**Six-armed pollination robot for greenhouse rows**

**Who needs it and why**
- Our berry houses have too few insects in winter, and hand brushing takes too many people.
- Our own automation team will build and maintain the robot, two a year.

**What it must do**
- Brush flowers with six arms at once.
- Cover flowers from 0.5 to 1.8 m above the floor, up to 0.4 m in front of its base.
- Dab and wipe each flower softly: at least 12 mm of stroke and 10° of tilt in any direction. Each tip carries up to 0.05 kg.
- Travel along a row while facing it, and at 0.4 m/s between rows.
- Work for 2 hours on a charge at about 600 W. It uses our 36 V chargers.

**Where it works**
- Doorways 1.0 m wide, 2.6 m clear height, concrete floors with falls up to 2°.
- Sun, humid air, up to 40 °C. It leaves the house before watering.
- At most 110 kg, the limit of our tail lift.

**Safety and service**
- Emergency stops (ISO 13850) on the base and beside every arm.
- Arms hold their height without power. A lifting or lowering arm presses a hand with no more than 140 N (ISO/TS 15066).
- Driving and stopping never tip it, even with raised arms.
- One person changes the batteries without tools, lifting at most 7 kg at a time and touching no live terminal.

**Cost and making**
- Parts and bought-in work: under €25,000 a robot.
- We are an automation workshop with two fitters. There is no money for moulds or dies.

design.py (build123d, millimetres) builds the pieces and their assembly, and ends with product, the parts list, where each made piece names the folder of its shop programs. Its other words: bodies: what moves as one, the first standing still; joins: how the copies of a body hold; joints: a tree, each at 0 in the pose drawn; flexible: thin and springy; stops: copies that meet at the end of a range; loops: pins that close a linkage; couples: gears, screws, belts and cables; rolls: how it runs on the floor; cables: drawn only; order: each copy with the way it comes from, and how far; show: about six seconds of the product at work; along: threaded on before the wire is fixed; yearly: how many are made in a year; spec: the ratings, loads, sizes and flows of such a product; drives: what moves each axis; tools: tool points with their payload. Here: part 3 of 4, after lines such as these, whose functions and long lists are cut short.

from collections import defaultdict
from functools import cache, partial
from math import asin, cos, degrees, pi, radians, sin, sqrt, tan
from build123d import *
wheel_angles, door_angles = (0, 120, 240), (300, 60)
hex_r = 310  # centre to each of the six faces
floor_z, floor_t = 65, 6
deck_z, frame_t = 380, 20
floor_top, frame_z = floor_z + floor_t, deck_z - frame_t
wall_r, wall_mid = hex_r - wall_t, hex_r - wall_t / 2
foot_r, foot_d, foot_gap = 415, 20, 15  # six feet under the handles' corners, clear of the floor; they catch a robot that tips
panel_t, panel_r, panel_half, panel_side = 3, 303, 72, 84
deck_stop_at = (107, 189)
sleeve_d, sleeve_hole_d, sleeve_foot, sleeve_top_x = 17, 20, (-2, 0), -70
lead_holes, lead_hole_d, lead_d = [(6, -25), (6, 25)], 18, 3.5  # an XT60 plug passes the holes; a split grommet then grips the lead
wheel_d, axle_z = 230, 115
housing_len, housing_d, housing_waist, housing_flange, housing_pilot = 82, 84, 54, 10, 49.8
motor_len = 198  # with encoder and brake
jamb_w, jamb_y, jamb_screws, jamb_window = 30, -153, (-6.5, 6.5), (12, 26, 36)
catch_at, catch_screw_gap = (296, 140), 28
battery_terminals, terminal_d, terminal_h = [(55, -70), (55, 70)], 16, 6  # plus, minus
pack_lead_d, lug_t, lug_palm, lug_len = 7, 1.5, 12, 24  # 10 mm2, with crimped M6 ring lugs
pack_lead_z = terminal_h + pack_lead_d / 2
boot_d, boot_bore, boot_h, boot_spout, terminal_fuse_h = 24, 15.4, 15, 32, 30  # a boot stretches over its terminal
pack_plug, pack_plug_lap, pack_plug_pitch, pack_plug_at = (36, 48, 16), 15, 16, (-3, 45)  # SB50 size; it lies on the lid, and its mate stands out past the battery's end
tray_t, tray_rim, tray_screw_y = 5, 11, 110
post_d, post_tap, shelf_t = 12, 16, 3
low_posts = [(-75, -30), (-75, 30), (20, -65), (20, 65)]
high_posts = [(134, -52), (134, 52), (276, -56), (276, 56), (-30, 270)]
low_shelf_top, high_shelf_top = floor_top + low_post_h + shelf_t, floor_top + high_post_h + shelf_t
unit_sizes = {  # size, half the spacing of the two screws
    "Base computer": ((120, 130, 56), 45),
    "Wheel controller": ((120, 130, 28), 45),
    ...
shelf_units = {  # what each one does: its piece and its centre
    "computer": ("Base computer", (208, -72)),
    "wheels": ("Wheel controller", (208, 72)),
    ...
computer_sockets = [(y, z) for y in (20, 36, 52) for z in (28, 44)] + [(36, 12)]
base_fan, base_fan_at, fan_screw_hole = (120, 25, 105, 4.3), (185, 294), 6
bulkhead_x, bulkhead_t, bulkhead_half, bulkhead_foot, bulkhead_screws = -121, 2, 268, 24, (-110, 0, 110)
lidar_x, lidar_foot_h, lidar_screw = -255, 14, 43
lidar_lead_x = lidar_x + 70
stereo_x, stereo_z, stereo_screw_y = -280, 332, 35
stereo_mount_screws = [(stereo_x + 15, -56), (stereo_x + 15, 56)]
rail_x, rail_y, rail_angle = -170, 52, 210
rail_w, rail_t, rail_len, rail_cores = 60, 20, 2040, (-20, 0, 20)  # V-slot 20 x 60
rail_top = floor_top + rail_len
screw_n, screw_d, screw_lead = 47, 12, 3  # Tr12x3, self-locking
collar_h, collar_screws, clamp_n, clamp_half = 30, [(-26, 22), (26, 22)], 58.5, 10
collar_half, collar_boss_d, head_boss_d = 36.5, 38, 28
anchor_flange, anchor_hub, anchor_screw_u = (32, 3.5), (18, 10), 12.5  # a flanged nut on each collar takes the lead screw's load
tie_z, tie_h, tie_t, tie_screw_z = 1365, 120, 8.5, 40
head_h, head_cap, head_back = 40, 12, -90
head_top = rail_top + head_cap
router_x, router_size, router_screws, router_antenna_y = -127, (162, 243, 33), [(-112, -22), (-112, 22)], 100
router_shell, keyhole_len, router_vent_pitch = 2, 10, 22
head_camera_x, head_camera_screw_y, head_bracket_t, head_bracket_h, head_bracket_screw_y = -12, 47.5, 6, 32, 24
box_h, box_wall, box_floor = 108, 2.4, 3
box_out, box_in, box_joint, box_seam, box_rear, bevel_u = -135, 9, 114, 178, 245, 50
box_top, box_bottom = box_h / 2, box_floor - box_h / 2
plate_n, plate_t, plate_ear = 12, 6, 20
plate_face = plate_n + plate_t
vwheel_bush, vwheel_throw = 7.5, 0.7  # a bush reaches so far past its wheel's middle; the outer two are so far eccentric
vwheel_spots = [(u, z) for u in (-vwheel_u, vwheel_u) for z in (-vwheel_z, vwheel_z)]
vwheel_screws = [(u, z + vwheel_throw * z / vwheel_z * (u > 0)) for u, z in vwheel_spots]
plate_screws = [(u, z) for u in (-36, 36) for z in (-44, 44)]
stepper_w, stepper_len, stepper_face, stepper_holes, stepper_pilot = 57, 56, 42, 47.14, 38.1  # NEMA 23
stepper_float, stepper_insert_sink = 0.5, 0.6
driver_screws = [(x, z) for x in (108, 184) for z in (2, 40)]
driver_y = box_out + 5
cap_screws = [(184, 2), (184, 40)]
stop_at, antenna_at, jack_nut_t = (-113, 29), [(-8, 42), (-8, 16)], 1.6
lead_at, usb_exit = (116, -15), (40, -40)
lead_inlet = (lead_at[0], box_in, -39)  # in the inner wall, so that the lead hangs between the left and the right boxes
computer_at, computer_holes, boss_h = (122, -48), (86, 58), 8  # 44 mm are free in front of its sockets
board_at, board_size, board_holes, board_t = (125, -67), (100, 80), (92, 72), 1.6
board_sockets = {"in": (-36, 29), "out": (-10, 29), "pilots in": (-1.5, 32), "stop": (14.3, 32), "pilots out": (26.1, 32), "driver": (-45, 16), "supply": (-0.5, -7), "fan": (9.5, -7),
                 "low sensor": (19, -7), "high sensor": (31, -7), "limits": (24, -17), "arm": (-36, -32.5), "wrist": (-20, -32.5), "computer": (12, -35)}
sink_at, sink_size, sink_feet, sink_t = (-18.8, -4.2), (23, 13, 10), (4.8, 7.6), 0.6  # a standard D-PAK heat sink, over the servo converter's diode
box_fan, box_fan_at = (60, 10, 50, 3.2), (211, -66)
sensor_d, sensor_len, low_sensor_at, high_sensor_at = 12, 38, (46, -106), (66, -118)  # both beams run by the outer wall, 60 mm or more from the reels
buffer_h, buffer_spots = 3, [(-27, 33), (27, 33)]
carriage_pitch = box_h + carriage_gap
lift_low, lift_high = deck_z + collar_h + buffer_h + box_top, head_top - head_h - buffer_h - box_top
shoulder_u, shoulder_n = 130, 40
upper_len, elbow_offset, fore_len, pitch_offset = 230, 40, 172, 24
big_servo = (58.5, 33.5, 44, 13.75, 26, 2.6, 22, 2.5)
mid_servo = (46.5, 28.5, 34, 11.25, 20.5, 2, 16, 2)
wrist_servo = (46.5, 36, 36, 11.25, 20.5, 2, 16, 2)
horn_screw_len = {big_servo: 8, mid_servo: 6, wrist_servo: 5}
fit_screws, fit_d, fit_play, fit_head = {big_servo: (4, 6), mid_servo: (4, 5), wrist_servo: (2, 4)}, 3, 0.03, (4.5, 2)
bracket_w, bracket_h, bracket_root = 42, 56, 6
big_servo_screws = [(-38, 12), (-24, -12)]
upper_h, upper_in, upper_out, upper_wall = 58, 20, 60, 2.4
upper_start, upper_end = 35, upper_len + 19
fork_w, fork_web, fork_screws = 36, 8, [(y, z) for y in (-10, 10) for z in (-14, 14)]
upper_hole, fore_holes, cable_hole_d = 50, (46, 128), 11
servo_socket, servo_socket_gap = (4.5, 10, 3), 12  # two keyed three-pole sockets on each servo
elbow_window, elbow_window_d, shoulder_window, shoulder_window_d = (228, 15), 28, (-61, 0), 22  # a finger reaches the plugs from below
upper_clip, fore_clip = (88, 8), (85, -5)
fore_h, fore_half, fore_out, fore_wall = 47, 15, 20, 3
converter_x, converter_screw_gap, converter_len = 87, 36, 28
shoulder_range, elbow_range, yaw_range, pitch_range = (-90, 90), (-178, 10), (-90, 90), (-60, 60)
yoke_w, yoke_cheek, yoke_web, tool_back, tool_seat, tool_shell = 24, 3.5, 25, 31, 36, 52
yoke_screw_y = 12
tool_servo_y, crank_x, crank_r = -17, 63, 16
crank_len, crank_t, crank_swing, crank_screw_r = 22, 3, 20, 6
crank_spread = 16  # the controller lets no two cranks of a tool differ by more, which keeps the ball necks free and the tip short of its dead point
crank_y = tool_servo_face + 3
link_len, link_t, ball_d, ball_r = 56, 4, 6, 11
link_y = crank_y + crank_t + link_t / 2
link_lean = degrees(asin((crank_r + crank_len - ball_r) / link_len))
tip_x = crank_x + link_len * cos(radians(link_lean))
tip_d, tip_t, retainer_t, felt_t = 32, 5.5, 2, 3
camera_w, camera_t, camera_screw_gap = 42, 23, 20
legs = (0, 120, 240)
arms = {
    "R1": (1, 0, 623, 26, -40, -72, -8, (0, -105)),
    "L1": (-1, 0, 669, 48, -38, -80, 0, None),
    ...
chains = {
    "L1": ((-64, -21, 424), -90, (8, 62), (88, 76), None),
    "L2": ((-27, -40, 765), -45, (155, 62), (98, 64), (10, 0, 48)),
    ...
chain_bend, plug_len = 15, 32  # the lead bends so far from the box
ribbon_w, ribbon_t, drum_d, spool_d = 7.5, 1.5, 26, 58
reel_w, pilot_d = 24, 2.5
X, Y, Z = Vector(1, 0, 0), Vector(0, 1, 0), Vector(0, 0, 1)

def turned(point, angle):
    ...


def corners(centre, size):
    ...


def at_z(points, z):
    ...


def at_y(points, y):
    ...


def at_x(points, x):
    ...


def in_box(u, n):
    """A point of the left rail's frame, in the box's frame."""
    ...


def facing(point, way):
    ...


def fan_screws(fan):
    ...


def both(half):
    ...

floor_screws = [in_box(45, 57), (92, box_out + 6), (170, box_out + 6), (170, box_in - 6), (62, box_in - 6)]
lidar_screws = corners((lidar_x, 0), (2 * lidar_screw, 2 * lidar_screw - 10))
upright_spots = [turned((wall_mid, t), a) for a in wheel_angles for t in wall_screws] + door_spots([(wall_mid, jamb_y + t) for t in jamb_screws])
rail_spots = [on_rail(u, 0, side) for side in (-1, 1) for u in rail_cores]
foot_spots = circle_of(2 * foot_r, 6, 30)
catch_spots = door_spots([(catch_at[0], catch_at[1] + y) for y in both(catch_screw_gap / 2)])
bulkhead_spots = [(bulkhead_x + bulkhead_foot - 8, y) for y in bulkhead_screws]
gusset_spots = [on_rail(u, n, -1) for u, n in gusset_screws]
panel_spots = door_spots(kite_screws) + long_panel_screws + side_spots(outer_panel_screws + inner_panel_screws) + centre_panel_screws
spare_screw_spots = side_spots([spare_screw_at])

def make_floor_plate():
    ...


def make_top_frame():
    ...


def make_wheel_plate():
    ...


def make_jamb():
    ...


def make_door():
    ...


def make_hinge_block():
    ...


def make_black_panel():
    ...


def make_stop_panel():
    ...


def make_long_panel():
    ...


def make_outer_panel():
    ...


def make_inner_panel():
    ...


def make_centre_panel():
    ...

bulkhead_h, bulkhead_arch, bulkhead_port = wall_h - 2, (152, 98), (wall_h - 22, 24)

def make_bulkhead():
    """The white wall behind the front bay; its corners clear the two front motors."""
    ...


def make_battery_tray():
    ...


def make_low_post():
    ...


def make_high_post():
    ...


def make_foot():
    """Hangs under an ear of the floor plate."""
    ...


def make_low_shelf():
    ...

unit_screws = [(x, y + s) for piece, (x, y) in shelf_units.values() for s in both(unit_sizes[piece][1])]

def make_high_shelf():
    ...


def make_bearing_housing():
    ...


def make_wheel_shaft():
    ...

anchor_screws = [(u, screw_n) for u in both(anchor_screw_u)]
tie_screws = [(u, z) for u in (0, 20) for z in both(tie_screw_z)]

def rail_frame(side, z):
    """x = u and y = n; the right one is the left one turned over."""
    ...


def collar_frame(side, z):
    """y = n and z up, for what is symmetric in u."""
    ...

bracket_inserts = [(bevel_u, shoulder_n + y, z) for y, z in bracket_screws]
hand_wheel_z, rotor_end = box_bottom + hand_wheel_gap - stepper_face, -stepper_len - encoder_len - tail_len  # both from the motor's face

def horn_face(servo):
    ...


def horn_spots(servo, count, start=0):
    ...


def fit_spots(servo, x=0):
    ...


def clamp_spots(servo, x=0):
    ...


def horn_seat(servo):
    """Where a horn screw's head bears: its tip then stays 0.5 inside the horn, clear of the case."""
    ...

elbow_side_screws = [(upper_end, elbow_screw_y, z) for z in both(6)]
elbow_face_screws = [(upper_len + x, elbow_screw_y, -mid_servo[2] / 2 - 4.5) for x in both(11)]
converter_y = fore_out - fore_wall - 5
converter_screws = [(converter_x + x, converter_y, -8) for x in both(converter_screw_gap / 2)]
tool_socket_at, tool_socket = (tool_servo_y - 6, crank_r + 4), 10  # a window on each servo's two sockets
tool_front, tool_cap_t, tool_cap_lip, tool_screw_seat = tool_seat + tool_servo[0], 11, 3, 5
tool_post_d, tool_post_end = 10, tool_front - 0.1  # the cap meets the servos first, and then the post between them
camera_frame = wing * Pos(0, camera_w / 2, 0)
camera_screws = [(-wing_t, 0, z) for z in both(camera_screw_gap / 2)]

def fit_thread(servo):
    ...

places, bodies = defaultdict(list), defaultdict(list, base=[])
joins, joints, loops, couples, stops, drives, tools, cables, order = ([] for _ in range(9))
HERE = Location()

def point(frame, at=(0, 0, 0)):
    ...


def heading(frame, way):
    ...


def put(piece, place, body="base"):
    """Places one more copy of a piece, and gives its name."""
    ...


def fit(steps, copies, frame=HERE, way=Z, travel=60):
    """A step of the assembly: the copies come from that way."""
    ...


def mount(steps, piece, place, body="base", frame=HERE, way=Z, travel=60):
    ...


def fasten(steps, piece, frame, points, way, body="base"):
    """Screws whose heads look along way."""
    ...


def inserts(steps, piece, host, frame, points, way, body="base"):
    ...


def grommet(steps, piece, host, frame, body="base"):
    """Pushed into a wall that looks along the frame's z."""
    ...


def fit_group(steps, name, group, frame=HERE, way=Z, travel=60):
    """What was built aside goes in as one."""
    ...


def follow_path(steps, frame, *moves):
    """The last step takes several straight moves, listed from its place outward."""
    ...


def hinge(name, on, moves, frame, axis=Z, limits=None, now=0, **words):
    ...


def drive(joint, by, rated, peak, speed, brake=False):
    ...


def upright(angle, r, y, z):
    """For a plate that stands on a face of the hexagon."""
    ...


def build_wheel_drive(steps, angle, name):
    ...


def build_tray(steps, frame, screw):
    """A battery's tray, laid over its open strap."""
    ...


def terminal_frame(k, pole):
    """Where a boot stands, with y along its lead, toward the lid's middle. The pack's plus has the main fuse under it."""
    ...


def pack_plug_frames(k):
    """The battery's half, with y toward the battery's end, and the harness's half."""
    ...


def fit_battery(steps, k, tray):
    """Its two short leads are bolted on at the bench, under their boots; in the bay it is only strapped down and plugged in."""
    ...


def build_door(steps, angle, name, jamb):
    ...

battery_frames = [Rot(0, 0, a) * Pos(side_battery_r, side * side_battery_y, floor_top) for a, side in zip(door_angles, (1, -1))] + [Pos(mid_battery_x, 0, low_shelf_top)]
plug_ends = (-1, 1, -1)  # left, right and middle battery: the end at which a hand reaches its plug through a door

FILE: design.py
def build_base(steps):
    """Built on trestles, so that a driver reaches the screws under the floor plate."""
    mount(steps, "Floor plate", Pos(0, 0, floor_z))
    wall, fan = [], facing((bulkhead_x, *base_fan_at), X)
    mount(wall, "Bulkhead", Pos(bulkhead_x, 0, floor_top) * Rot(0, 0, 180))
    mount(wall, "Base fan", fan, way=X)
    fasten(wall, "Tapping screw 5.5x13", fan, at_z(fan_screws(base_fan), -bulkhead_t), -Z)
    fit_group(steps, "bulkhead", wall)
    fasten(steps, "Button screw M4x8", HERE, at_z(bulkhead_spots, floor_top + bulkhead_t), Z)
    grommet(steps, "Port grommet", "Bulkhead-1", facing((bulkhead_x, 0, floor_top + bulkhead_port[0]), X))
    for angle, name in zip(wheel_angles, ("rear", "right", "left")):
        build_wheel_drive(steps, angle, name)
    jambs = []
    for angle, side, unit in zip(door_angles, (1, -1), ("Main switch", "Charge socket")):
        jambs.append(mount(steps, "Jamb", upright(angle, wall_r, side * jamb_y, floor_top), travel=300))
        fasten(steps, "Cap screw M5x16", Rot(0, 0, angle), [(wall_mid, side * (jamb_y + t), floor_z) for t in jamb_screws], -Z)
        face = upright(angle, hex_r, side * jamb_y, floor_top + jamb_window[2])
        joins.append([mount(steps, unit, face, "base", face), jambs[-1], "snap"])
        mount(steps, "Door catch", Rot(0, 0, angle) * Pos(catch_at[0], side * catch_at[1], floor_top), travel=300)
    fasten(steps, "Button screw M3x8", HERE, at_z(catch_spots, floor_top + 3), Z)
    mount(steps, "Mast gusset", rail_frame(-1, floor_top), travel=300)
    fasten(steps, "Button screw M5x14", HERE, at_z(gusset_spots, floor_top + 8), Z)
    fit(steps, [put("Low post", Pos(x, y, floor_top)) for x, y in low_posts] + [put("High post", Pos(x, y, floor_top)) for x, y in high_posts], travel=300)
    fasten(steps, "Cap screw M5x16", HERE, at_z(low_posts + high_posts, floor_z), -Z)
    fit(steps, [put("Foot", Pos(x, y, foot_gap)) for x, y in foot_spots], way=-Z)
    fasten(steps, "Cap screw M5x16", HERE, at_z(foot_spots, floor_top), Z)
    for k in (0, 1):
        fit_battery(steps, k, build_tray(steps, battery_frames[k], "Button screw M4x12"))
    low, high, deck = [], [], []
    mount(low, "Low shelf", Pos(0, 0, low_shelf_top - shelf_t))
    tray = build_tray(low, battery_frames[2], "Cap screw M4x14")
    fit(low, [put("Lock nut M4", battery_frames[2] * facing((0, y, -shelf_t), -Z)) for y in both(tray_screw_y)], way=-Z, travel=15)
    fit_group(steps, "low shelf", low, travel=250)
    fasten(steps, "Button screw M5x12", HERE, at_z(low_posts, low_shelf_top), Z)
    fit_battery(steps, 2, tray)
    # Unplugged and with its strap open, each side battery lifts over its tray's rim and out of its door; the middle one follows the left one, turned on the way
    mount(high, "High shelf", Pos(0, 0, high_shelf_top - shelf_t))
    for piece, centre in shelf_units.values():
        mount(high, piece, Pos(*centre, high_shelf_top))
    fasten(high, "Button screw M4x8", HERE, at_z(unit_screws, high_shelf_top - shelf_t), -Z)
    fit_group(steps, "high shelf", high, travel=120)
    fasten(steps, "Button screw M5x12", HERE, at_z(high_posts, high_shelf_top), Z)

    mount(deck, "Top frame", Pos(0, 0, frame_z))
    stereo = Pos(stereo_x, 0, stereo_z)
    mount(deck, "Stereo mount", stereo, way=-Z)
    fasten(deck, "Cap screw M4x14", HERE, at_z(stereo_mount_screws, frame_z - 6), -Z)
    mount(deck, "Stereo camera", stereo * Rot(0, -90, 0), way=-X)
    fasten(deck, "Button screw M3x10", stereo, [(6, y, 0) for y in both(stereo_screw_y)], X)
    fit_group(steps, "deck", deck)
    fasten(steps, "Countersunk screw M5x30", HERE, at_z(upright_spots, deck_z), Z)
    for angle, name, jamb in zip(door_angles, ("left", "right"), jambs):
        build_door(steps, angle, name, jamb)

    lidar, foot = [], Pos(lidar_x, 0, deck_z)
    mount(lidar, "Lidar foot", foot)
    fit(lidar, [put(piece, foot * Pos(0, 0, lidar_foot_h)) for piece in ("Lidar", "Lidar window")])
    mount(lidar, "Tripod screw", foot * facing((0, 0, 9), -Z), way=-Z)
    grommet(steps, "Lidar grommet", "Top frame-1", Pos(lidar_lead_x, 0, deck_z))
    fit_group(steps, "lidar", lidar)
    fasten(steps, "Bright screw M4x25", HERE, at_z(lidar_screws, deck_z + lidar_foot_h), Z)

    deck, stop = Pos(0, 0, deck_z), []
    mount(stop, "Stop panel", deck * Rot(0, 0, door_angles[1]))
    mount(stop, "Deck stop button", deck * Pos(*deck_stop_at, panel_t))
    mount(stop, "Deck stop contacts", deck * Pos(*deck_stop_at, 0), way=-Z)
    fit_group(steps, "stop panel", stop, travel=80)
    left, right = deck * Rot(0, 0, wheel_angles[2]), deck * Rot(0, 0, wheel_angles[1]) * Pos(0, 0, panel_t) * Rot(180, 0, 0)
    for piece, place in (("Black panel", deck * Rot(0, 0, door_angles[0])), ("Long panel", deck), ("Centre panel", deck), ("Outer panel", left), ("Outer panel", right), ("White inner panel", left), ("Grey inner panel", right)):
        mount(steps, piece, place)
    fasten(steps, "Cap screw M4x10", HERE, at_z(panel_spots, deck_z + panel_t) + at_z(spare_screw_spots, deck_z), Z)
    for piece, spot in (("Sleeve grommet", sleeve_foot), *[("Lead grommet", p) for p in lead_holes]):
        grommet(steps, piece, "Centre panel-1", deck * Pos(*spot, panel_t))


def close_clamp(steps, frame, host, screw):
    """The cross screw and nut that keep a lead screw from turning."""
    fit(steps, [put("Lock nut M4", frame * facing((-clamp_half, clamp_n, 0), -X))], frame, -X, 15)
    fasten(steps, "Bright screw M4x25", frame, [(clamp_half, clamp_n, 0)], X)
    joins.append([host, screw, "clamp"])


def build_rails(steps):
    fit(steps, [put("Rail", collar_frame(side, floor_top)) for side in (-1, 1)], travel=340)
    fasten(steps, "Cap screw M5x20", HERE, at_z(rail_spots, floor_z), -Z)
    for side in (-1, 1):
        frame, end = collar_frame(side, deck_z), rail_frame(side, deck_z + collar_h / 2)
        mount(steps, "Slot nut", end * Plane((rail_w / 2 - 1.8, 0, 0), Y, X).location, travel=rail_top - deck_z + 10)
        mount(steps, "Mast collar", frame, travel=rail_top - deck_z + 10)
        fasten(steps, "Cap screw M5x30", frame, at_z(collar_screws, collar_h - 10), Z)
        fasten(steps, "Button screw M5x12", end, [(collar_half, 0, 0)], X)
    for side in (-1, 1):
        frame = rail_frame(side, tie_z)
        for u, z in sorted(tie_screws, key=lambda spot: -side * spot[1]):
            mount(steps, "Slot nut", frame * Plane((u, 1.8 - rail_t / 2, z), X, -Y).location, travel=rail_top - tie_z + 60)
    mount(steps, "Rail tie", Pos(rail_x, 0, tie_z), way=-X)
    for side in (-1, 1):
        fasten(steps, "Button screw M5x14", rail_frame(side, tie_z), at_y(tie_screws, -rail_t / 2 - tie_t), -Y)
    for k, side in enumerate((-1, 1), 1):
        collar, top = f"Mast collar-{k}", collar_frame(side, deck_z + collar_h)
        inserts(steps, "Insert M3x5", collar, top, at_z(anchor_screws, 0), Z)
        screw = mount(steps, "Lead screw", collar_frame(side, deck_z) * Pos(0, screw_n, 0))
        mount(steps, "Anchor nut", top * Pos(0, screw_n, 0), travel=rail_top - deck_z)
        close_clamp(steps, collar_frame(side, deck_z + collar_h / 2), collar, screw)
        fasten(steps, "Button screw M3x10", top, at_z(anchor_screws, anchor_flange[1]), Z)


def build_head(steps):
    own, router, top = [], [], Pos(0, 0, head_top)
    head = mount(own, "Mast head", top * Rot(0, 0, -90))
    for side, name, housing in ((-1, "L3", "Left housing-3"), (1, "R3", "Right housing-3")):
        buffers = fit(own, [put("Buffer", collar_frame(side, head_top - head_h) * Pos(u, n)) for u, n in buffer_spots], way=-Z)
        joins.extend([buffer, head, "glue"] for buffer in buffers)
        stops.append({"joint": f"{name} lift", "at": lift_range(name)[1], "between": [housing, buffers[0]]})
    clamps = [collar_frame(side, head_top - head_h + collar_h / 2) for side in (-1, 1)]
    back = [(head_back, y, -22) for y in both(head_bracket_screw_y)]
    inserts(own, "Insert M4x6", head, top, back, X)
    mount(own, "Camera bracket", top * Pos(head_back, 0, 0), way=X)
    fasten(own, "Cap screw M4x12", top * Pos(head_bracket_t, 0, 0), back, X)
    grommet(own, "Sleeve grommet", "Camera bracket-1", top * facing((sleeve_top_x, 0, -head_bracket_h), -Z))
    mount(own, "Head camera", top * Pos(head_camera_x, 0, -head_bracket_t) * Rot(180, 0, 0), way=-Z)
    fasten(own, "Cap screw M4x10", top, [(head_camera_x, y, 0) for y in both(head_camera_screw_y)], Z)
    fit_group(steps, "head", own)
    fasten(steps, "Cap screw M5x16", top, at_z(rail_spots, -6), Z)
    for k, clamp in enumerate(clamps, 1):
        close_clamp(steps, clamp, head, f"Lead screw-{k}")
    # The bolts' heads slide into the router's keyholes, which keep them from turning
    mount(router, "Router", top * Pos(router_x, 0, 0))
    fit(router, [put("Hex bolt M4x16", top * Pos(*spot, router_shell)) for spot in router_screws])
    follow_path(router, HERE, X * keyhole_len, Z * -10)
    fit_group(steps, "router", router)
    fit(steps, [put("Lock nut M4", top * facing((*spot, -6), -Z)) for spot in router_screws], way=-Z, travel=head_h)
    for y, splay in ((-router_antenna_y, 3), (0, -6), (router_antenna_y, -20)):
        mount(steps, "Router antenna", top * Pos(router_x + router_size[0] / 2, y, 20) * Rot(splay, 0, 0) * upright(0, 0, 0, 0), way=X, travel=20)


def horn_screws(steps, servo, frame, body):
    """The fit screws key the link to horn and idler, and carry its torque; the pan screws then draw it onto the horn."""
    for way in (1, -1):
        fasten(steps, f"Fit screw M{servo[7]} 3x{fit_screws[servo][1]}", frame, at_z(fit_spots(servo), way * horn_face(servo)), Z * way, body)
        steps[-1]["travel"] += fit_thread(servo)
    fasten(steps, f"Pan screw M{servo[7]}x{horn_screw_len[servo]}", frame, at_z(clamp_spots(servo), horn_seat(servo)), Z, body)


def build_tool(name, tool):
    """Housing, camera, three servos with cranks and links, and the tip: a 3-RRS platform."""
    body, own, linkage, link_names = f"{name} tool", [], [], []
    housing = mount(own, "Tool housing", tool, body)
    inserts(own, "Insert M3x5", housing, tool, [(tool_back, y, 0) for y in both(yoke_screw_y)], -X, body)
    inserts(own, "Insert M3x5", housing, tool, [(tool_post_end, 0, 0)], X, body)
    tip = tool * Plane((tip_x, 0, 0), Z, X).location
    mount(linkage, "Ball retainer", tip, f"{name} tip")
    for k, angle in enumerate(legs, 1):
        leg, crank, link, servo = tool * Rot(angle, 0, 0), f"{name} crank {k}", f"{name} link {k}", []
        horn = leg * Plane((crank_x, crank_y, crank_r), Z, Y).location
        eye = leg * Plane((crank_x, link_y, crank_r + crank_len), (cos(radians(link_lean)), 0, -sin(radians(link_lean))), Y).location
        drive(crank, fit(servo, [put("Tool servo", leg, body), put("Tool servo horn", horn, crank)]), 0.1, 0.39, 680)
        mount(servo, "Crank", horn, crank, horn, Z, 20)
        fasten(servo, "Pan screw M2x5", horn, [(0, y, crank_t) for y in both(crank_screw_r)], Z, crank)
        fit_group(own, crank, servo, tool, X)
        link_names.append(put("Link", eye, link))
        hinge(crank, body, crank, horn, Z, both(crank_swing))
        hinge(link, crank, link, eye)
        ball = point(eye, (link_len, 0, 0))
        if k == 1:
            joints.append({"name": f"{name} tip", "type": "ball", "on": link, "moves": f"{name} tip", "at": ball, "axis": heading(tool, X), "range": [-45, 45]})
        else:
            loops.append({"between": [link, f"{name} tip"], "type": "ball", "at": ball, "axis": heading(eye, Z)})
    mount(own, "Tool cap", tool * Pos(tool_front, 0, 0), body, tool, X, 30)
    fasten(own, "Button screw M3x10", tool, [(tool_front + tool_screw_seat, 0, 0)], X, body)
    fit(linkage, link_names, tool, X)
    face = mount(linkage, "Tip", tip, f"{name} tip", tool, X, 20)
    fasten(linkage, "Tapping screw 2.2x6.5", tip, [(0, 0, -retainer_t)], -Z, f"{name} tip")
    pad = mount(linkage, "Felt pad", tip * Pos(0, 0, tip_t), f"{name} tip", tool, X, 20)
    joins.append([pad, face, "glue"])
    fit_group(own, f"{name} linkage", linkage, tool, X, 40)
    for k, angle in enumerate(legs, 1):
        leg = tool * Rot(angle, 0, 0)
        pivot = leg * facing((crank_x, crank_y + crank_t, crank_r + crank_len), Y)
        mount(own, "Spring washer", pivot * Pos(0, 0, link_t), f"{name} crank {k}", leg, Y, 6)
        mount(own, "Pivot screw", pivot, f"{name} crank {k}", leg, Y, 12)
    fit(own, [put(piece, tool * camera_frame, body) for piece in ("Tool camera", "Camera glass", "Camera plug")], tool, X)
    fasten(own, "Button screw M3x10", tool * camera_frame, camera_screws, -X, body)
    mount(own, "Wrist yoke", tool * Rot(90, 0, 0), body, tool, -X)
    fasten(own, "Button screw M3x10", tool, [(yoke_web, y, 0) for y in both(yoke_screw_y)], -X, body)
    tools.append({"on": pad, "at": point(tip, (0, 0, tip_t + felt_t)), "payload_kg": 0.05})
    return own


def arm_frames(name):
    side, _, z, *angles, _ = arms[name]
    rail = rail_frame(side, z)
    upper = rail * Pos(shoulder_u, shoulder_n, 0) * Rot(0, 0, angles[0])
    fore = upper * Pos(upper_len, -elbow_offset, 0) * Rot(0, 0, angles[1])
    wrist = fore * Pos(fore_len, 0, 0) * Rot(0, 0, angles[2])
    return rail, upper, fore, wrist, wrist * Pos(pitch_offset, 0, 0) * Rot(0, angles[3], 0)


def build_arm(steps, name, housing):
    """From the carriage's bevel to the tip."""
    angles = arms[name][3:7]
    rail, upper, fore, wrist, tool = arm_frames(name)
    carriage, upper_arm, forearm, wrist_body, tool_body = (f"{name} {part}" for part in ("carriage", "upper arm", "forearm", "wrist", "tool"))
    shoulder, elbow, pitch = rail * Pos(shoulder_u, shoulder_n, 0), upper * Pos(upper_len, -elbow_offset, 0) * Rot(0, 0, -90), tool * Rot(90, 0, 0)
    inserts(steps, "Insert M4x6", housing, rail, bracket_inserts, X, carriage)
    mount(steps, "Shoulder bracket", shoulder, carriage, rail, X)
    fasten(steps, "Cap screw M4x12", rail * Pos(bracket_root, 0, 0), bracket_inserts, X, carriage)
    drive(f"{name} shoulder", fit(steps, [put("Shoulder servo", shoulder, carriage), put("Shoulder horn", upper, upper_arm)], rail, X), 1.5, 7.3, 318)
    for way in (1, -1):
        fasten(steps, "Button screw M2.5x8", shoulder, at_y(big_servo_screws, way * bracket_w / 2), Y * way, carriage)

    own = []
    link = mount(own, "Upper arm", upper, upper_arm)
    inserts(own, "Insert M3x5", link, upper, at_x(fork_screws, upper_start), -X, upper_arm)
    mount(own, "Shoulder fork", upper, upper_arm, upper, -X)
    fasten(own, "Cap screw M3x12", upper, at_x(fork_screws, upper_start - fork_web), -X, upper_arm)
    drive(f"{name} elbow", fit(own, [put("Elbow servo", elbow, upper_arm), put("Elbow horn", fore, forearm)], upper, -Y), 0.8, 4.1, 276)
    fasten(own, "Button screw M2.5x8", upper, elbow_side_screws, X, upper_arm)
    fasten(own, "Button screw M2.5x8", upper, elbow_face_screws, -Z, upper_arm)
    down = Z * arms[name][0]
    joins.append([mount(own, "Cable clip", upper * Plane(Vector(upper_clip) + down * upper_h / 2, X, down).location, upper_arm, upper, down, 10), link, "glue"])
    fit_group(steps, upper_arm, own, upper, X)
    mount(steps, "Horn plate", upper * Pos(0, 0, upper_h / 2), upper_arm, upper, Z, 10)
    horn_screws(steps, big_servo, upper, upper_arm)

    own = []
    link = mount(own, "Forearm", fore, forearm)
    joins.append([mount(own, "Cable clip", fore * Plane(Vector(fore_clip) + down * fore_h / 2, X, down).location, forearm, fore, down, 10), link, "glue"])
    mount(own, "Tool converter", fore * Plane((converter_x, converter_y, -8), X, -Y).location, forearm, fore, -Y)
    fasten(own, "Tapping screw 2.2x6.5", fore * Pos(0, -1.6, 0), converter_screws, -Y, forearm)
    case, yaw_horn, pitch_horn = fit(own, [put("Wrist servo", wrist, wrist_body), put("Wrist horn", fore * Pos(fore_len, 0, 0), forearm), put("Wrist horn", pitch, tool_body)], fore, X)
    drive(f"{name} yaw", [yaw_horn, case], 0.3, 1.5, 366)
    drive(f"{name} pitch", [case, pitch_horn], 0.3, 1.5, 366)
    horn_screws(own, wrist_servo, fore * Pos(fore_len, 0, 0), forearm)
    fit_group(own, tool_body, build_tool(name, tool), tool, X)
    horn_screws(own, wrist_servo, pitch, tool_body)
    fit_group(steps, forearm, own, fore, X, 30)
    horn_screws(steps, mid_servo, fore, forearm)

    hinge(f"{name} shoulder", carriage, upper_arm, upper, Z, shoulder_range, angles[0])
    hinge(f"{name} elbow", upper_arm, forearm, fore, Z, elbow_range, angles[1])
    hinge(f"{name} yaw", forearm, wrist_body, wrist, Z, yaw_range, angles[2])
    hinge(f"{name} pitch", wrist_body, tool_body, tool, Y, pitch_range, angles[3])


def box_frame(name):
    side, _, z = arms[name][:3]
    return Pos(rail_x, side * rail_y, z)


def handed(name, points):
    """Points of the left box, mirrored for a right one."""
    return [(x, -arms[name][0] * y, z) for x, y, z in points]


def board_frame(name):
    """The board hangs under the housing's roof, with its power sockets toward the mast's middle."""
    return box_frame(name) * Pos(handed(name, [(*board_at, box_top - box_wall - boss_h)])[0]) * (Rot(0, 180, 0) if arms[name][0] < 0 else Rot(180, 0, 0))


def lift_range(name):
    """Three carriages share each rail."""
    _, level, z = arms[name][:3]
    return [lift_low + level * carriage_pitch - z, lift_high - (2 - level) * carriage_pitch - z]

def build_carriage(steps, name):
    side, level, z, *_, antenna_angles = arms[name]
    hand, body, rotor_body = "Left" if side < 0 else "Right", f"{name} carriage", f"{name} rotor"
    box, rail, motor, outward = box_frame(name), collar_frame(side, z), collar_frame(side, z) * Pos(0, screw_n, stepper_face), Y * side
    own, circuit, cap, floor = [], [], [], []
    housing = mount(own, f"{hand} housing", box, body)
    motor_spots = at_z(corners((0, 0), (stepper_holes, stepper_holes)), stepper_insert_sink)
    inserts(own, "Insert M3x5", housing, motor, motor_spots, -Z, body)
    inserts(own, "Insert M4x6", housing, rail, at_y(plate_screws, plate_face), -Y, body)
    grommet(own, "Lead grommet" if level < 2 else "Blind grommet", housing, box * Pos(handed(name, [(*lead_at, box_top)])[0]), body)
    grommet(own, "Lead grommet", housing, box * facing(handed(name, [lead_inlet])[0], -outward), body)
    joins.append([mount(own, "Home sensor", box * Pos(handed(name, [(*high_sensor_at, box_top - box_floor)])[0]) * Rot(180, 0, 0), body, way=-Z, travel=110), housing, "glue"])
    stator, rotor = fit(own, [put("Lift stator", motor, body), put("Lift rotor", motor, rotor_body)], way=-Z, travel=110)
    fit(own, [put("Motor screw", motor * facing(spot, -Z), body) for spot in motor_spots], motor, -Z, 12)
    joins.append([mount(own, "Hand wheel", motor * Pos(0, 0, hand_wheel_z), rotor_body, way=-Z, travel=30), rotor, "glue"])
    board = mount(circuit, "Carriage board", board_frame(name), body)
    joins.append([mount(circuit, "Diode heat sink", board_frame(name) * Pos(*sink_at, board_t), body, way=-Z, travel=20), board, "solder"])  # reflowed with the board's other parts
    fit_group(own, f"{name} board", circuit, way=-Z, travel=110)
    fasten(own, "Tapping screw 2.9x9.5", box, handed(name, at_z(corners(board_at, board_holes), box_top - box_wall - boss_h - board_t)), -Z, body)
    mount(own, "Stepper driver", box * Pos(handed(name, [(146, driver_y, 21)])[0]) * Rot(0, 0, 0 if side < 0 else 180), body, way=X, travel=100)
    fasten(own, "Button screw M3x10", box, handed(name, at_y(driver_screws[:2], box_out)), outward, body)

    mount(cap, f"{hand} end cap", box, body)
    button = box * upright(0, *handed(name, [(box_rear, *stop_at)])[0])
    mount(cap, "Carriage stop button", button, body, way=X)
    mount(cap, "Carriage stop contacts", button * Pos(0, 0, -box_wall), body, way=-X, travel=80)
    mount(cap, "Box fan", box * Pos(handed(name, [(*box_fan_at, box_wall - box_top)])[0]), body, way=-X, travel=80)
    fasten(cap, "Tapping screw 4.2x9.5", box, handed(name, at_z(corners(box_fan_at, 2 * [box_fan[2]])[::3], -box_top)), -Z, body)
    for spot, angle in zip(handed(name, at_x(antenna_at, box_rear)), antenna_angles or (None, None)):
        jack = box * Pos(spot) * Rot(angle or 0, 0, 0) * upright(0, 0, 0, 0)
        if angle is not None:
            mount(cap, "Antenna jack", jack * Pos(0, 0, -box_wall), body, way=-X, travel=80)
            mount(cap, "Jack nut", jack, body, way=X, travel=10)
            mount(cap, "Antenna", jack * Pos(0, 0, jack_nut_t), body, way=X, travel=10)
    fit_group(own, f"{name} end cap", cap, way=X)
    fasten(own, "Button screw M3x10", box, handed(name, at_y(driver_screws[2:], box_out)), outward, body)
    fasten(own, "Tapping screw 2.9x9.5", box, handed(name, at_y(cap_screws, box_in)), -outward, body)

    sole = mount(floor, f"{hand} box floor", box, body)
    mount(floor, "Arm computer", box * Pos(handed(name, [(*computer_at, box_bottom + boss_h)])[0]) * Rot(0, 0, 0 if side < 0 else 180), body)
    fasten(floor, "Tapping screw 2.9x9.5", box, handed(name, at_z(corners(computer_at, computer_holes), box_bottom + boss_h + 1.6)), Z, body)
    joins.append([mount(floor, "Home sensor", box * Pos(handed(name, [(*low_sensor_at, box_bottom)])[0]), body), sole, "glue"])
    buffers = fit(floor, [put("Buffer", rail * Pos(u, n, -box_top), body) for u, n in buffer_spots], way=-Z)
    joins.extend([buffer, sole, "glue"] for buffer in buffers)
    if not level:
        stops.append({"joint": f"{name} lift", "at": lift_range(name)[0], "between": [buffers[0], f"Mast collar-{1 if side < 0 else 2}"]})
    fit_group(own, f"{name} floor", floor, way=-Z)
    fasten(own, "Tapping screw 2.9x9.5", box, handed(name, at_z(floor_screws, -box_top)), -Z, body)

    rail = rail_frame(side, z)
    mount(own, "Carriage plate", rail * Plane((0, plate_face, 0), X, -Y).location, body, rail, -Y)
    fasten(own, "Button screw M4x12", rail, at_y(plate_screws, plate_n), -Y, body)
    for k, spot in enumerate(at_y(vwheel_spots, 0), 1):
        axle, wheel = rail * Plane(spot, (0, 0, spot[2]), Y).location, f"{name} guide wheel {k}"
        _, tyre = fit(own, [put("V-wheel bush" if spot[0] > 0 else "V-wheel spacer", axle, body), put("V-wheel", axle, wheel)], rail, -Y, 30)
        hinge(wheel, body, wheel, axle)
        couples.append({"follows": wheel, "drive": f"{name} lift", "between": [tyre, f"Rail-{1 if side < 0 else 2}"], "friction": True})
    fasten(own, "Button screw M5x25", rail, at_y(vwheel_screws, -vwheel_bush), -Y, body)
    build_arm(own, name, housing)
    fit_group(steps, body, own, travel=rail_top - z + 80)

    on_my_rail = [other for other in arms if arms[other][0] == side]
    make_way = {f"{other} reel": chains[other][-1][-1] for other in on_my_rail if arms[other][1]}
    make_way.update({f"{other} lift": lift_range(other)[arms[other][1] > level] for other in on_my_rail if other != name})
    joints.append({"name": f"{name} lift", "type": "slide", "on": "base", "moves": body, "at": point(rail), "axis": [0, 0, 1], "range": lift_range(name), "after": make_way})
    hinge(rotor_body, body, rotor_body, motor)
    couples.append({"follows": rotor_body, "drive": f"{name} lift", "ratio": 360 / screw_lead, "between": [rotor, f"Lead screw-{1 if side < 0 else 2}"], "unit": True})
    drive(f"{name} lift", [stator, rotor], 60, 80, 40)  # at the driver's 0.4 A, up or down, from a crawl to 800 rpm; carriage and arm weigh 32 N


def chain_entry(name):
    x, y, z = lead_inlet
    return point(box_frame(name), handed(name, [(x, y + chain_bend, z - chain_bend)])[0])


def chain_frames(name):
    """The reel, and its lower and upper plug with z pointing away from it."""
    centre, turn, *plugs, _ = chains[name]
    reel = Pos(centre) * Rot(0, 0, turn)
    return reel, *[reel * Rot(angle - 90, 0, 0) * Pos(0, 0, distance) for angle, distance in plugs]


def build_power_chain(steps, name):
    """The lead that climbs to this carriage: plug, reel, plug."""
    (side, level, *_), body, (reel, *plugs) = arms[name], f"{name} reel", chain_frames(name)
    fit(steps, [put("Reel", reel, body), *[put("Power plug", plug * Rot(0, 0, 90), body) for plug in plugs]], way=Y * side if level else Z, travel=400 if level else 60)
    if not level:  # its lead runs from the deck to the box's inner wall, all within the lane; lying flat, the reel would still be lower than the room under a homed box
        return hinge(body, "base", body, Pos(*lead_holes[side > 0], deck_z + panel_t), Y, slack=True)
    way, tilt, swing = chains[name][-1]
    hinge(body, f"{name} carriage", body, Pos(*chain_entry(name)), heading(Rot(0, 0, way) * Rot(tilt, 0, 0), -Y), (0, swing), slack=True)


main = []
build_base(main)
build_rails(main)
for arm in arms:
    build_carriage(main, arm)
build_head(main)
for arm in arms:
    build_power_chain(main, arm)
order += main


# ================================================================ cables
BLACK, RED, GREY = "black rubber", "red rubber", "grey rubber"


def via(body, frame, *stations):
    """Stations on one body: each a point, or a point and the cable's direction there."""
    return [(body, Vector(point(frame, s[0])), Vector(heading(frame, s[1]))) if len(s) == 2 else (body, Vector(point(frame, s)), None) for s in stations]


def lead(d, finish, stations, shift=Vector()):
    spots = [spot for _, spot, _ in stations]
    chords = [(b - a).normalized() for a, b in zip(spots, spots[1:])]
    ways = [way or chords[max(k - 1, 0)] + chords[min(k, len(chords) - 1)] for k, (*_, way) in enumerate(stations)]
    cables.append({"d": d, "finish": finish, "through": [[body, point(HERE, spot + shift), heading(HERE, way)] for (body, spot, _), way in zip(stations, ways)]})


def pair(d, stations, across):
    """Plus and minus, side by side."""
    for finish, side in ((RED, 1), (BLACK, -1)):
        lead(d, finish, stations, Vector(across) * side * d / 2)


def in_base(*stations):
    return via("base", HERE, *stations)


def on_unit(role, x, y, way):
    """A terminal on top of a unit on the high shelf."""
    piece, (x0, y0) = shelf_units[role]
    return in_base(((x0 + x, y0 + y, high_shelf_top + unit_sizes[piece][0][2]), way))


def across_shelf(start, end, *over):
    """From one unit's terminal up, across under the frame, and down to another's."""
    a, b = on_unit(*start, Z), on_unit(*end, -Z)
    middle = (a[0][1] + b[0][1]) / 2
    return a + in_base(*over or [(middle.X, middle.Y, frame_z - 14)]) + b


def in_computer(socket):
    """Into one of the base computer's sockets, with room for a straight plug."""
    (x, y), (dy, z) = shelf_units["computer"][1], computer_sockets[socket]
    face = x - unit_sizes["Base computer"][0][0] / 2
    return in_base(*[((face - out, y + dy, high_shelf_top + z), X) for out in (24, 0)])


def reverse(stations):
    return [(body, spot, way and -way) for body, spot, way in stations[::-1]]


def pack_plug_lead(half, side, way):
    """At one of the two entries of a battery plug's half; side 1 is its plus."""
    return via("base", half, ((-side * pack_plug_pitch / 2, 3, 0), Y * way))


def wire_pack():
    """Each battery's two leads to its plug, and the harness that sets the three in series."""
    over = frame_z - 9  # above the middle battery's boots and plug
    for k, end in enumerate(plug_ends):
        half = pack_plug_frames(k)[0]
        for pole, finish in enumerate((RED, BLACK)):
            start = via("base", terminal_frame(k, pole), ((0, lug_len, pack_lead_z), Y), ((0, boot_spout + 1, pack_lead_z), Y))
            if battery_terminals[pole][1] * end > 0:  # the nearer one turns back
                bend = (battery_terminals[pole][0] - pack_plug_at[0] - pack_plug_pitch / 2) / 2
                drop = terminal_fuse_h / 2 * (k == pole == 0)
                start += via("base", terminal_frame(k, pole), ((end * bend, boot_spout + bend + drop / 3, pack_lead_z - drop), (end * bend, 0, -drop)))
            lead(pack_lead_d, finish, start + pack_plug_lead(half, 1 - 2 * pole, 1))
    leaves = lambda k, side: pack_plug_lead(pack_plug_frames(k)[1], side, -1)
    lead(pack_lead_d, RED, leaves(0, 1) + in_base((-40, -246, 272), (-62, -190, 322), (-62, -110, over), (-54, 0, over), ((-2, 136, over), (1, 2, 0))) + on_unit("main contactor", -12, 11, -Z))
    lead(pack_lead_d, BLACK, leaves(0, -1) + in_base((-26, -224, 280), (-30, -184, 322)) + reverse(leaves(2, 1)))
    lead(pack_lead_d, BLACK, leaves(2, -1) + in_base(((-62, -146, 340), -X), ((-86, -116, 346), Y), (-86, -40, over), ((-84, 84, over - 3), Y), ((-80, 126, 306), -Z), (-68, 176, 260), (-28, 226, 254))
         + reverse(leaves(1, 1)))
    lead(pack_lead_d, BLACK, leaves(1, -1) + in_base((-26, 244, 254), (-66, 204, 260), ((-78, 160, 305), Z), ((-48, 138, 342), X)) + on_unit("battery fuses", 15, -22, -Z))


def wire_supply():
    high = frame_z - 14  # the leads cross just under the frame
    lead(pack_lead_d, RED, across_shelf(("main contactor", 12, 11), ("arm contactor", -12, 11)))
    lead(pack_lead_d, RED, across_shelf(("arm contactor", 12, 11), ("drive fuses", -15, 22)))
    lead(pack_lead_d, BLACK, across_shelf(("battery fuses", 15, -12), ("drive fuses", 15, 22), (30, 112, high), (95, 80, high)))
    lead(4, RED, across_shelf(("main contactor", -12, 14), ("battery fuses", -15, 10)))
    lead(5.5, RED, across_shelf(("main contactor", 12, 14), ("logic fuses", -15, -22)))
    lead(4, BLACK, across_shelf(("battery fuses", 15, 22), ("logic fuses", 15, -22)))
    lead(5, RED, across_shelf(("logic fuses", -15, -8), ("wheel contactor", -12, 11), (10, 226, high), (130, 226, high), (196, 192, high + 2)))
    lead(5, RED, across_shelf(("wheel contactor", 12, 11), ("wheels", 46, 30)))
    lead(5, BLACK, across_shelf(("drive fuses", 15, 8), ("wheels", -36, -16)))
    pair(3, across_shelf(("logic fuses", 15, 20), ("19 V", -20, 24), (30, 258, high), (120, 222, high - 12)), Y)
    pair(2.5, across_shelf(("logic fuses", 15, 10), ("12 V", -20, 14)), Y)
    lead(4, BLACK, on_unit("19 V", -20, -24, Z) + in_base((138, 110, high - 6), (130, 20, high - 6), (104, -12, 330)) + in_computer(5))
    lead(3, GREY, across_shelf(("12 V", 20, 28), ("lidar", 14, 10), (100, 236, 330)))
    lead(3, GREY, across_shelf(("12 V", -20, 22), ("safety relay", 15, 26), (50, 228, 332)))
    lead(3, GREY, on_unit("12 V", -20, 30, Z) + in_base((0, 268, high), (-70, 250, 335), ((bulkhead_x + base_fan[1], base_fan_at[0] + 48, base_fan_at[1] + 42), -X)))
    lead(3, RED, across_shelf(("logic fuses", -15, 20), ("safety relay", -15, 20), (-20, 244, 332)))
    lead(4, GREY, across_shelf(("safety relay", 15, -26), ("arm contactor", 12, -10), (66, 160, high), (100, 112, high + 6)))
    lead(4, GREY, across_shelf(("safety relay", 15, -8), ("wheel contactor", 12, -10), (72, 164, high + 4), (150, 150, high + 4), (220, 152, high + 4)))
    lead(3, GREY, across_shelf(("safety relay", 15, -31), ("wheels", -46, 50), (66, 160, high - 6), (140, 142, high - 6)))
    lead(3, GREY, across_shelf(("battery fuses", -15, -10), ("main contactor", 12, -10)))
    lead(4, GREY, on_unit("safety relay", 15, -16, Z) + in_base((56, 200, 327), ((90, 189, 322), X), ((*deck_stop_at, deck_z - 42), Z)))
    lead(3, GREY, on_unit("safety relay", -15, -26, Z) + in_base((56, 150, high), (70, 85, high), (80, 20, high), (100, -30, 330)) + in_computer(2))
    jamb = lambda angle, side, *ways: via("base", Rot(0, 0, angle), ((hex_r - 24, side * jamb_y, floor_top + jamb_window[2]), -X), *[(x, side * y, z) for x, y, z in ways])
    switch = jamb(door_angles[0], 1, (250, -148, 140), (200, -150, 260)) + in_base((-70, -120, high - 6), (-70, 0, high + 4), (-62, 110, high))
    lead(3, GREY, switch + on_unit("battery fuses", -15, -22, -Z))
    lead(3, GREY, switch + on_unit("safety relay", -15, 0, -Z), X * 3)
    lead(6, GREY, jamb(door_angles[1], -1, (250, -148, 140), (200, -160, 230)) + in_base(((-72, 255, 280), Z), (-66, 200, high - 10)) + on_unit("battery fuses", -15, 22, -Z))


def wire_base():
    high = frame_z - 14
    lead(3, BLACK, on_unit("wheels", -46, -50, Z) + in_base((140, 12, 335), (112, -6, 316)) + in_computer(4))
    lead(4, GREY, on_unit("lidar", -14, -10, Z) + in_base((66, 205, high), (64, 120, high + 4), (84, 14, high + 4), (100, -28, 335)) + in_computer(3))
    tail = wall_r - housing_len - motor_len
    climbs = [[((62, 0, axle_z + 21), Z), (65, 10, 200)],
              [((*turned((tail + 20, -21), 120), axle_z), (*turned((0, -1), 120), 0)), (18, 50, 118), (50, 42, 125), ((66, 46, 165), Z)],
              [((*turned((tail + 20, 21), 240), axle_z), (*turned((0, 1), 240), 0)), (18, -50, 118), (50, -42, 125), ((66, -45, 165), Z), (65, 10, 230)]]
    for climb, y in zip(climbs, (50, 57, 43)):
        lead(6, BLACK, in_base(*climb, ((64, y, 300), Z), (100, y - 8, 338), (140, y + 20, 338)) + on_unit("wheels", -36, 2 * y - 90, -Z))
    port = floor_top + bulkhead_port[0]
    lead(5, BLACK, in_base(((lidar_x + 51.6, 0, deck_z + 24), X), ((lidar_lead_x, 0, deck_z + 2), -Z), ((lidar_lead_x, 0, frame_z - 3), -Z), ((-150, 4, port + 3), X), ((-100, 4, port + 3), X), (-10, 30, high + 4), (50, 84, high + 6), (58, 220, high))
         + on_unit("lidar", -14, 10, -Z))
    lead(4, BLACK, in_base(((stereo_x, 0, stereo_z), X), ((-150, -4, port), X), ((-100, -4, port), X), (-10, -14, high + 4), (62, -36, high + 2)) + in_computer(0))

    sleeve = [((*sleeve_foot, deck_z - 10), Z), ((*sleeve_foot, deck_z + 10), Z), (-14, 0, 540), (-8, 0, 830), (-25, 0, 1017), (-50, 0, 1283), (-64, 0, 1544), (-70, 0, 1779), (-76, 0, 1950),
              ((sleeve_top_x, 0, head_top - head_bracket_h + 6), Z)]
    lead(sleeve_d, BLACK, in_base(*sleeve))
    rise = in_base(((28, 0, high), -X), *sleeve)
    into_router = lambda y: in_base(((-53, y / 4, head_top - 12), X), ((-39, y / 2, head_top + 1), Z), (-28, 0.8 * y, head_top + 14), ((router_x + router_size[0] / 2 - 8, y, head_top + 12), -X))
    lead(3, RED, on_unit("12 V", -20, -24, Z) + in_base((62, 125, high), (60, 40, high)) + rise + into_router(30))
    lead(4, GREY, reverse(in_computer(1)) + in_base((70, -40, 338)) + rise + into_router(-34))
    lead(4, BLACK, reverse(in_computer(6)) + in_base((70, -20, 342)) + rise + in_base(((head_camera_x - 14.5, 20, head_top - 22), X)))


def in_carriage(name, *stations):
    """Stations in the left box's frame, mirrored for a right one."""
    mirrored = [tuple(handed(name, [tuple(v) for v in s])) if len(s) == 2 else handed(name, [s])[0] for s in stations]
    return via(f"{name} carriage", box_frame(name), *mirrored)


def board_plug(name, socket, leaves=False):
    """Through the plug in one of the board's sockets."""
    (x, y), way = board_sockets[socket], Z if leaves else -Z
    stations = [((x - 3.6 if socket == "out" else x + 3, y, z), way) for z in (board_t + 1, 22 if socket in ("in", "out") else 12)]
    return via(f"{name} carriage", board_frame(name), *(stations if leaves else stations[::-1]))


def wire_chain(name):
    side, level = arms[name][:2]
    body, (reel, lower, upper), end = f"{name} reel", chain_frames(name), plug_len / 2
    across, (x, y, z) = heading(reel, X), lead_inlet
    if level:
        below = f"{name[0]}{level}"
        start = in_carriage(below, ((*lead_at, 24), Z), ((*lead_at, box_top + 3), Z))
        power, pilots = board_plug(below, "out", True), [board_plug(below, "pilots out", True)]
    else:
        spot = lead_holes[side > 0]
        start = in_base(((spot[0] + 30, spot[1], frame_z - 12), -X), ((*spot, deck_z - 8), Z), ((*spot, deck_z + 4), Z))
        power = on_unit("drive fuses", -15, 8 * side - 14, Z) + in_base((70, 0.8 * spot[1] + 6, frame_z - 14))
        pilots = [on_unit(role, 15 * way, 4 * side, Z) + in_base((56, 110, frame_z - 10), (58, 55, frame_z - 10)) for role, way in (("logic fuses", -1), ("safety relay", 1))]
    if abs(heading(lower, Z)[2]) < 0.7:  # a plug that lies level takes a bight
        start += via(body, HERE, tuple(Vector(point(lower, (0, 0, end + 14))) - Z * 12))
    start += via(body, lower, ((0, 0, end), -Z))
    (first, _), (last, _) = chains[name][2:4]
    wrap = (last - first - 120) % 360 + 360
    turns = [((0, *turned(((spool_d - ribbon_t) / 2, 0), a)), (0, *turned((0, 1), a))) for a in (first + 60 + wrap * k / 10 for k in range(11))]
    wound = via(body, lower, ((0, 0, -end), -Z)) + via(body, reel, *turns) + via(body, upper, ((0, 0, -end), Z))
    finish = via(body, upper, ((0, 0, end), Z)) + in_carriage(name, ((x, y + 3, z), -Y), ((x, y - 4, z), -Y), ((x, -12, -18), Z))
    pair(lead_d, power + start, across)
    pair(ribbon_t, wound, Vector(across) * ribbon_w / ribbon_t)
    pair(lead_d, finish + board_plug(name, "in"), across)
    beside = Vector(heading(reel, Y)) * 2.3  # the five pilot cores, in one sheath, lie against the pair
    for source in pilots:
        lead(pilot_d, BLACK, source + start, beside)
    lead(pilot_d, BLACK, finish + board_plug(name, "pilots in"), beside)
    if level == 2:  # a looped plug in the topmost board turns each stop channel back toward the relay
        x, y = board_sockets["pilots out"]
        for out, back, aside in ((x, x + 10, 2), (x + 2.5, x + 7.5, -2)):
            lead(1.5, BLACK, via(f"{name} carriage", board_frame(name), ((out, y, board_t + 1), Z), (out - 3, y + aside, 18), (back + 3, y + aside, 18), ((back, y, board_t + 1), -Z)))


def wire_box(name):
    box, plug = lambda *stations: in_carriage(name, *stations), lambda socket, leaves=False: board_plug(name, socket, leaves)
    driver, sockets, header = driver_y + 21, computer_at[1] - 40, box_bottom + boss_h + 1.6
    toward_rail = (*in_box(0, -1), 0)
    lead(4, RED, plug("driver", True) + box((150, -78, 2), ((183, driver, 2), -Y)))
    lead(2.5, GREY, plug("limits", True) + box((145, -92, 10), ((183, driver, 10), -Y)))
    lead(5, BLACK, box(((109, driver, 0), Y), ((88, -92, 0), -X), (58, -88, 0), ((*in_box(0, screw_n + stepper_w / 2), 0), toward_rail)))
    lead(3, GREY, box(((160, -30, header), Z), (166, -70, -8), ((178, driver, -2), -Y)))
    lead(3, RED, plug("supply", True) + box((150, -98, -10), (152, -124, -20), ((149, sockets - 24, -36), Y), ((149, sockets, -36), Y)))
    lead(3, GREY, plug("computer", True) + box((100, -72, 0), (82, -46, -6), ((81, -35, header), -Z)))
    lead(3, GREY, box(((*low_sensor_at, box_bottom + sensor_len), Z), (78, -90, 6)) + plug("low sensor"))
    lead(3, GREY, box(((*high_sensor_at, box_top - box_floor - sensor_len), -Z), (80, -98, -4)) + plug("high sensor"))
    lead(3.5, GREY, box(((box_rear - box_wall - 26, *stop_at), -X), (198, -95, 18), (165, -60, 8)) + plug("stop"))
    lead(2, RED, plug("fan", True) + box((170, -84, -8), ((box_fan_at[0] - 24, box_fan_at[1] - 22, box_wall + box_fan[1] - box_top), -Z)))
    for k, spot in enumerate(antenna_at if arms[name][7] else []):
        lead(1.5, BLACK, box(((box_rear - box_wall - 9, *spot), -X), (190, -26 - 8 * k, -4), ((165, -40 - 10 * k, header), -Z)))


def wire_arm(name):
    side = arms[name][0]
    rail, upper, fore, wrist, tool = arm_frames(name)
    on_carriage, on_upper, on_fore, on_wrist, on_tool = (partial(via, f"{name} {part}", frame) for part, frame in
                                                         zip(("carriage", "upper arm", "forearm", "wrist", "tool"), (rail, upper, fore, wrist, tool)))
    in_rail = lambda u, n, z: (*in_box(u, n), z)
    tail, plugs, socket = shoulder_u + big_servo[3] - big_servo[0], mid_servo[0] - mid_servo[3] - elbow_offset, servo_socket_gap / 2
    under_upper, under_fore = -upper_h / 2 - 3, -fore_h / 2 - 3
    out_of_box = lambda branch, y: (board_plug(name, branch, True) + in_carriage(name, (80, -80, 10 + 2 * y), in_rail(10, 93, 6 + 2 * y), in_rail(32, 76, 2 + 2 * y), in_rail(33, 54, 2 * y))
                                    + on_carriage(((43, shoulder_n + y, 0), X), ((56, shoulder_n + y, 0), X)))
    over_shoulder = lambda y: (on_carriage(*[((shoulder_u + shoulder_window[0], shoulder_n + y, z), -Z) for z in (-22, -29)])
                               + on_upper((0, y, -48), ((upper_hole, y, under_upper), Z), ((upper_hole, y, -24), Z), (80, 14 + y, 0), (190, 26 + y, 6)))
    through_fore = lambda x, y, way: [((x, y, z), Z * way) for z in (under_fore, -19)[::way]]
    wrist_socket = lambda y, way: on_wrist(((pitch_offset, y, -wrist_servo[2] / 2), way))
    converter = lambda z, way: on_fore(((converter_x + converter_len / 2, converter_y - 7, z), way))
    tool_socket_end = lambda k, z: turned((tool_socket_at[0], tool_socket_at[1] + z), legs[k])

    # One branch feeds shoulder and elbow; the other feeds the wrist at 12 V, and from there the converter and the tool
    lead(4.5, BLACK, out_of_box("arm", 2.2) + on_carriage(((tail, shoulder_n, socket), X)))
    lead(4.5, BLACK, on_carriage(((tail, shoulder_n, -socket), -X)) + over_shoulder(2.2) + on_upper((222, 24, socket), ((upper_len, plugs, socket), -Y)))
    lead(3.5, BLACK, out_of_box("wrist", -2.2) + over_shoulder(-2.2) + on_upper(((*elbow_window, -22), -Z), ((*elbow_window, under_upper), -Z), (upper_len + 4, -elbow_offset / 2, -66))
         + on_fore(*through_fore(fore_holes[0], 2, 1), (converter_x, -8, -4), *through_fore(fore_holes[1], -1, -1), (146, -6, -54)) + wrist_socket(-socket, Z))
    lead(3.5, BLACK, wrist_socket(socket, -Z) + on_fore((148, 4, -50), *through_fore(fore_holes[1] + 2, 3, 1)) + converter(-2, -X))
    lead(2.5, BLACK, converter(-9, X) + on_fore(*through_fore(fore_holes[1] - 2, 3, -1), (fore_len - 6, 4, -60)) + on_tool(((18, *tool_socket_end(1, 2.3)), X), ((tool_seat, *tool_socket_end(1, 2.3)), X)))
    for (a, b), bow in (((1, 0), (15, -34, -12)), ((0, 2), (17, 4, 30))):
        ends = tool_socket_end(a, -2.3), tool_socket_end(b, 2.3)
        lead(2.5, BLACK, on_tool(((tool_seat, *ends[0]), -X), ((tool_back - 3, *ends[0]), -X), bow, ((tool_back - 3, *ends[1]), X), ((tool_seat, *ends[1]), X)))

    # The camera's lead hangs in loops under the links; on the right arms, whose plug is on top, it rises beside the forearm
    down, plug_end, sockets = side, tuple(point(camera_frame, (7, 0, -camera_w / 2 - 23))), computer_at[1] - 40
    start = in_carriage(name, ((113, sockets, -36), -Y), ((113, sockets - 23, -36), -Y), ((100, sockets - 34, -36), -X), (70, -100, -37), in_rail(16, 82, -38), (in_rail(27, 51, -40), in_rail(0, -1, 0)),
                        (in_rail(38, *usb_exit), in_rail(1, 0, 0)), (in_rail(56, *usb_exit), in_rail(1, 0, 0)))
    clipped = lambda clip, under: [((clip[0] + x, clip[1], -down * under), X) for x in both(18)]
    links = on_upper((0, 4, down * 70), *clipped(upper_clip, under_upper), (upper_len - 30, -15, down * 96)) + on_fore(*clipped(fore_clip, under_fore))
    if side < 0:
        loop = on_fore((140, 12, -62)) + on_tool((8, 44, -100), (plug_end, Z))
    else:
        loop = on_fore((120, 19, 33), ((130, fore_out + 4, 6), -Z), ((130, fore_out + 4, under_fore), -Z)) + on_tool((-5, 35, -96), (plug_end, Z))
    lead(3.5, BLACK, start + links + loop)


wire_pack()
wire_supply()
wire_base()
for arm in arms:
    wire_chain(arm)
    wire_box(arm)
    wire_arm(arm)


# ================================================================ at work: along the row, up to the flowers, brush them, draw back
row_step, rise = 300, (100, 115, 130)
# shoulder, elbow, wrist yaw, wrist pitch
reaching = {"L1": (5, -65, 15, -15), "R1": (15, -60, 10, -20), "L2": (0, -70, 30, 10), "R2": (30, -50, -20, 15), "L3": (20, -75, 20, 20), "R3": (-5, -55, 35, 25)}
looking = (50, -130, 55, 0)


def posed(angles_of, lifted):
    move = {}
    for name, (_, level, _, *drawn, _) in arms.items():
        move[f"{name} lift"] = lifted * rise[level]
        move.update({f"{name} {joint}": angle - now for joint, angle, now in zip(("shoulder", "elbow", "yaw", "pitch"), angles_of(name), drawn)})
    return move


def brushing(*swings):
    assert max(swings) - min(swings) <= crank_spread
    return {"move": {f"{name} crank {k}": swing for name in arms for k, swing in enumerate(swings, 1)}, "seconds": 0.3}


rolling = {f"{name} wheel": -degrees(row_step * cos(radians(angle)) / (wheel_d / 2)) for angle, name in zip(wheel_angles[1:], ("right", "left"))}
show = [
    {"move": {"roll": row_step, **rolling, **posed(lambda name: looking, 0.55)}, "seconds": 1.9},
    {"move": posed(reaching.get, 1), "seconds": 1.5},
    brushing(-14, -14, -14), brushing(8, -8, -8), brushing(-8, 8, -8), brushing(-8, -8, 8), brushing(0, 0, 0),
    {"move": posed(lambda name: looking, 0.65), "seconds": 1.2},
]


# ================================================================ the product
GEAR_MOTOR = "planetary gear motor 36 V 80 W, 100:1, 44 rpm, with encoder and spring-applied brake 0.1 N m"
OMNI_WHEEL = "double omni wheel 230 mm"
LIFT = "non-captive linear stepper NEMA 23, 0.4 N m/A, with encoder and rotor tail, on its lead screw Tr12x3"
PACK_PLUG = "two-pole touch-safe battery plug and its mate, SB50 size, 58 V 75 A, with an adhesive pad"
V_WHEEL = "V-guide wheel 39 mm on two ball bearings, with its plain or eccentric bush for an M5 screw"
SHOULDER_SERVO = "bus servo 12 V (10 to 14.8), 7.3 N m, 153:1, with magnetic encoder"
ELBOW_SERVO = "bus servo 12 V (10 to 14.8), 4.1 N m, 353:1, with magnetic encoder"
WRIST_SERVO = "two-axis bus servo 12 V (10 to 14.8), 2 x 1.5 N m, 257:1, with magnetic encoders"
TOOL_SERVO = "bus servo 9 V, 0.39 N m, 238:1, with status LED"
TOOL_CAMERA = "short-range depth camera 42 x 42 x 23 with its USB plug, 5 V 1.5 W"
DECK_STOP = "emergency stop button 22 mm, mushroom 60, with ring nut and two positively opening break contacts 12 V 10 A"
CARRIAGE_STOP = "emergency stop button 16 mm, mushroom 30, with ring nut and two positively opening break contacts 48 V 1 A"
LIDAR = "3D lidar, 16 lines, 12 V 8 W"
PITCH = {2: 0.4, 2.5: 0.45, 3: 0.5, 4: 0.7, 5: 0.8, 6: 1}
pack_volts, pack_ah, pack_depth = 36, 42, 0.8
# With all six arms at work: lifts and servos, the carriages' logic, base computer, 12 V rail, three coils, wheels with their brakes
working_watts = int(round(2 * 4 * pack_volts + 2 * 1.7 * pack_volts + 130 + 35 + 6 + 22, -1))


def tap(at, way, d, depth, pitch=None):
    """A tapped hole in a face that looks along way."""
    return {"male": False, "d": d, "pitch": pitch or PITCH[d], "from": list(at), "to": list(Vector(at) - Vector(way) * depth)}


def stud(at, way, d, length, pitch=None):
    return {"male": True, "d": d, "pitch": pitch or PITCH[d], "from": list(at), "to": list(Vector(at) + Vector(way) * length)}


def horn_taps(servo):
    return [tap(p, Z * way, servo[7], servo[5] - 0.05) for way in (1, -1) for p in at_z(horn_spots(servo, 8), way * horn_face(servo))]


def fit_screw(servo):
    return unit(f"ground shoulder screw M{servo[7]} x {fit_thread(servo):g}, shoulder {fit_d} x {fit_screws[servo][1]}", "stainless steel", 0.55, [stud((0, 0, 0), -Z, servo[7], fit_thread(servo))])


def unit_taps(name):
    return [tap((0, y, 0), -Z, 4, 9) for y in both(unit_sizes[name][1])]


def unit(name, finish, grams, threads=None):
    return {"bought": name, "finish": finish, "grams": grams, **({"threads": threads} if threads else {})}


if __name__ == "__main__":
    assembly = Compound(children=[
        *[place * make_floor_plate() for place in places["Floor plate"]],  # Floor plate
        *[place * make_top_frame() for place in places["Top frame"]],  # Top frame
        *[place * make_wheel_plate() for place in places["Wheel plate"]],  # Wheel plate
        *[place * make_jamb() for place in places["Jamb"]],  # Jamb
        *[place * make_door() for place in places["Door"]],  # Door
        *[place * make_hinge_block() for place in places["Hinge block"]],  # Hinge block
        *[place * make_black_panel() for place in places["Black panel"]],  # Black panel
        *[place * make_stop_panel() for place in places["Stop panel"]],  # Stop panel
        *[place * make_long_panel() for place in places["Long panel"]],  # Long panel
        *[place * make_outer_panel() for place in places["Outer panel"]],  # Outer panel
        *[place * make_inner_panel() for place in places["White inner panel"]],  # White inner panel
        *[place * make_inner_panel() for place in places["Grey inner panel"]],  # Grey inner panel
        *[place * make_centre_panel() for place in places["Centre panel"]],  # Centre panel
        *[place * make_bulkhead() for place in places["Bulkhead"]],  # Bulkhead
        *[place * make_battery_tray() for place in places["Battery tray"]],  # Battery tray
        *[place * make_low_post() for place in places["Low post"]],  # Low post
        *[place * make_high_post() for place in places["High post"]],  # High post
        *[place * make_foot() for place in places["Foot"]],  # Foot
        *[place * make_low_shelf() for place in places["Low shelf"]],  # Low shelf
        *[place * make_high_shelf() for place in places["High shelf"]],  # High shelf
        *[place * make_bearing_housing() for place in places["Bearing housing"]],  # Bearing housing
        *[place * make_wheel_shaft() for place in places["Wheel shaft"]],  # Wheel shaft
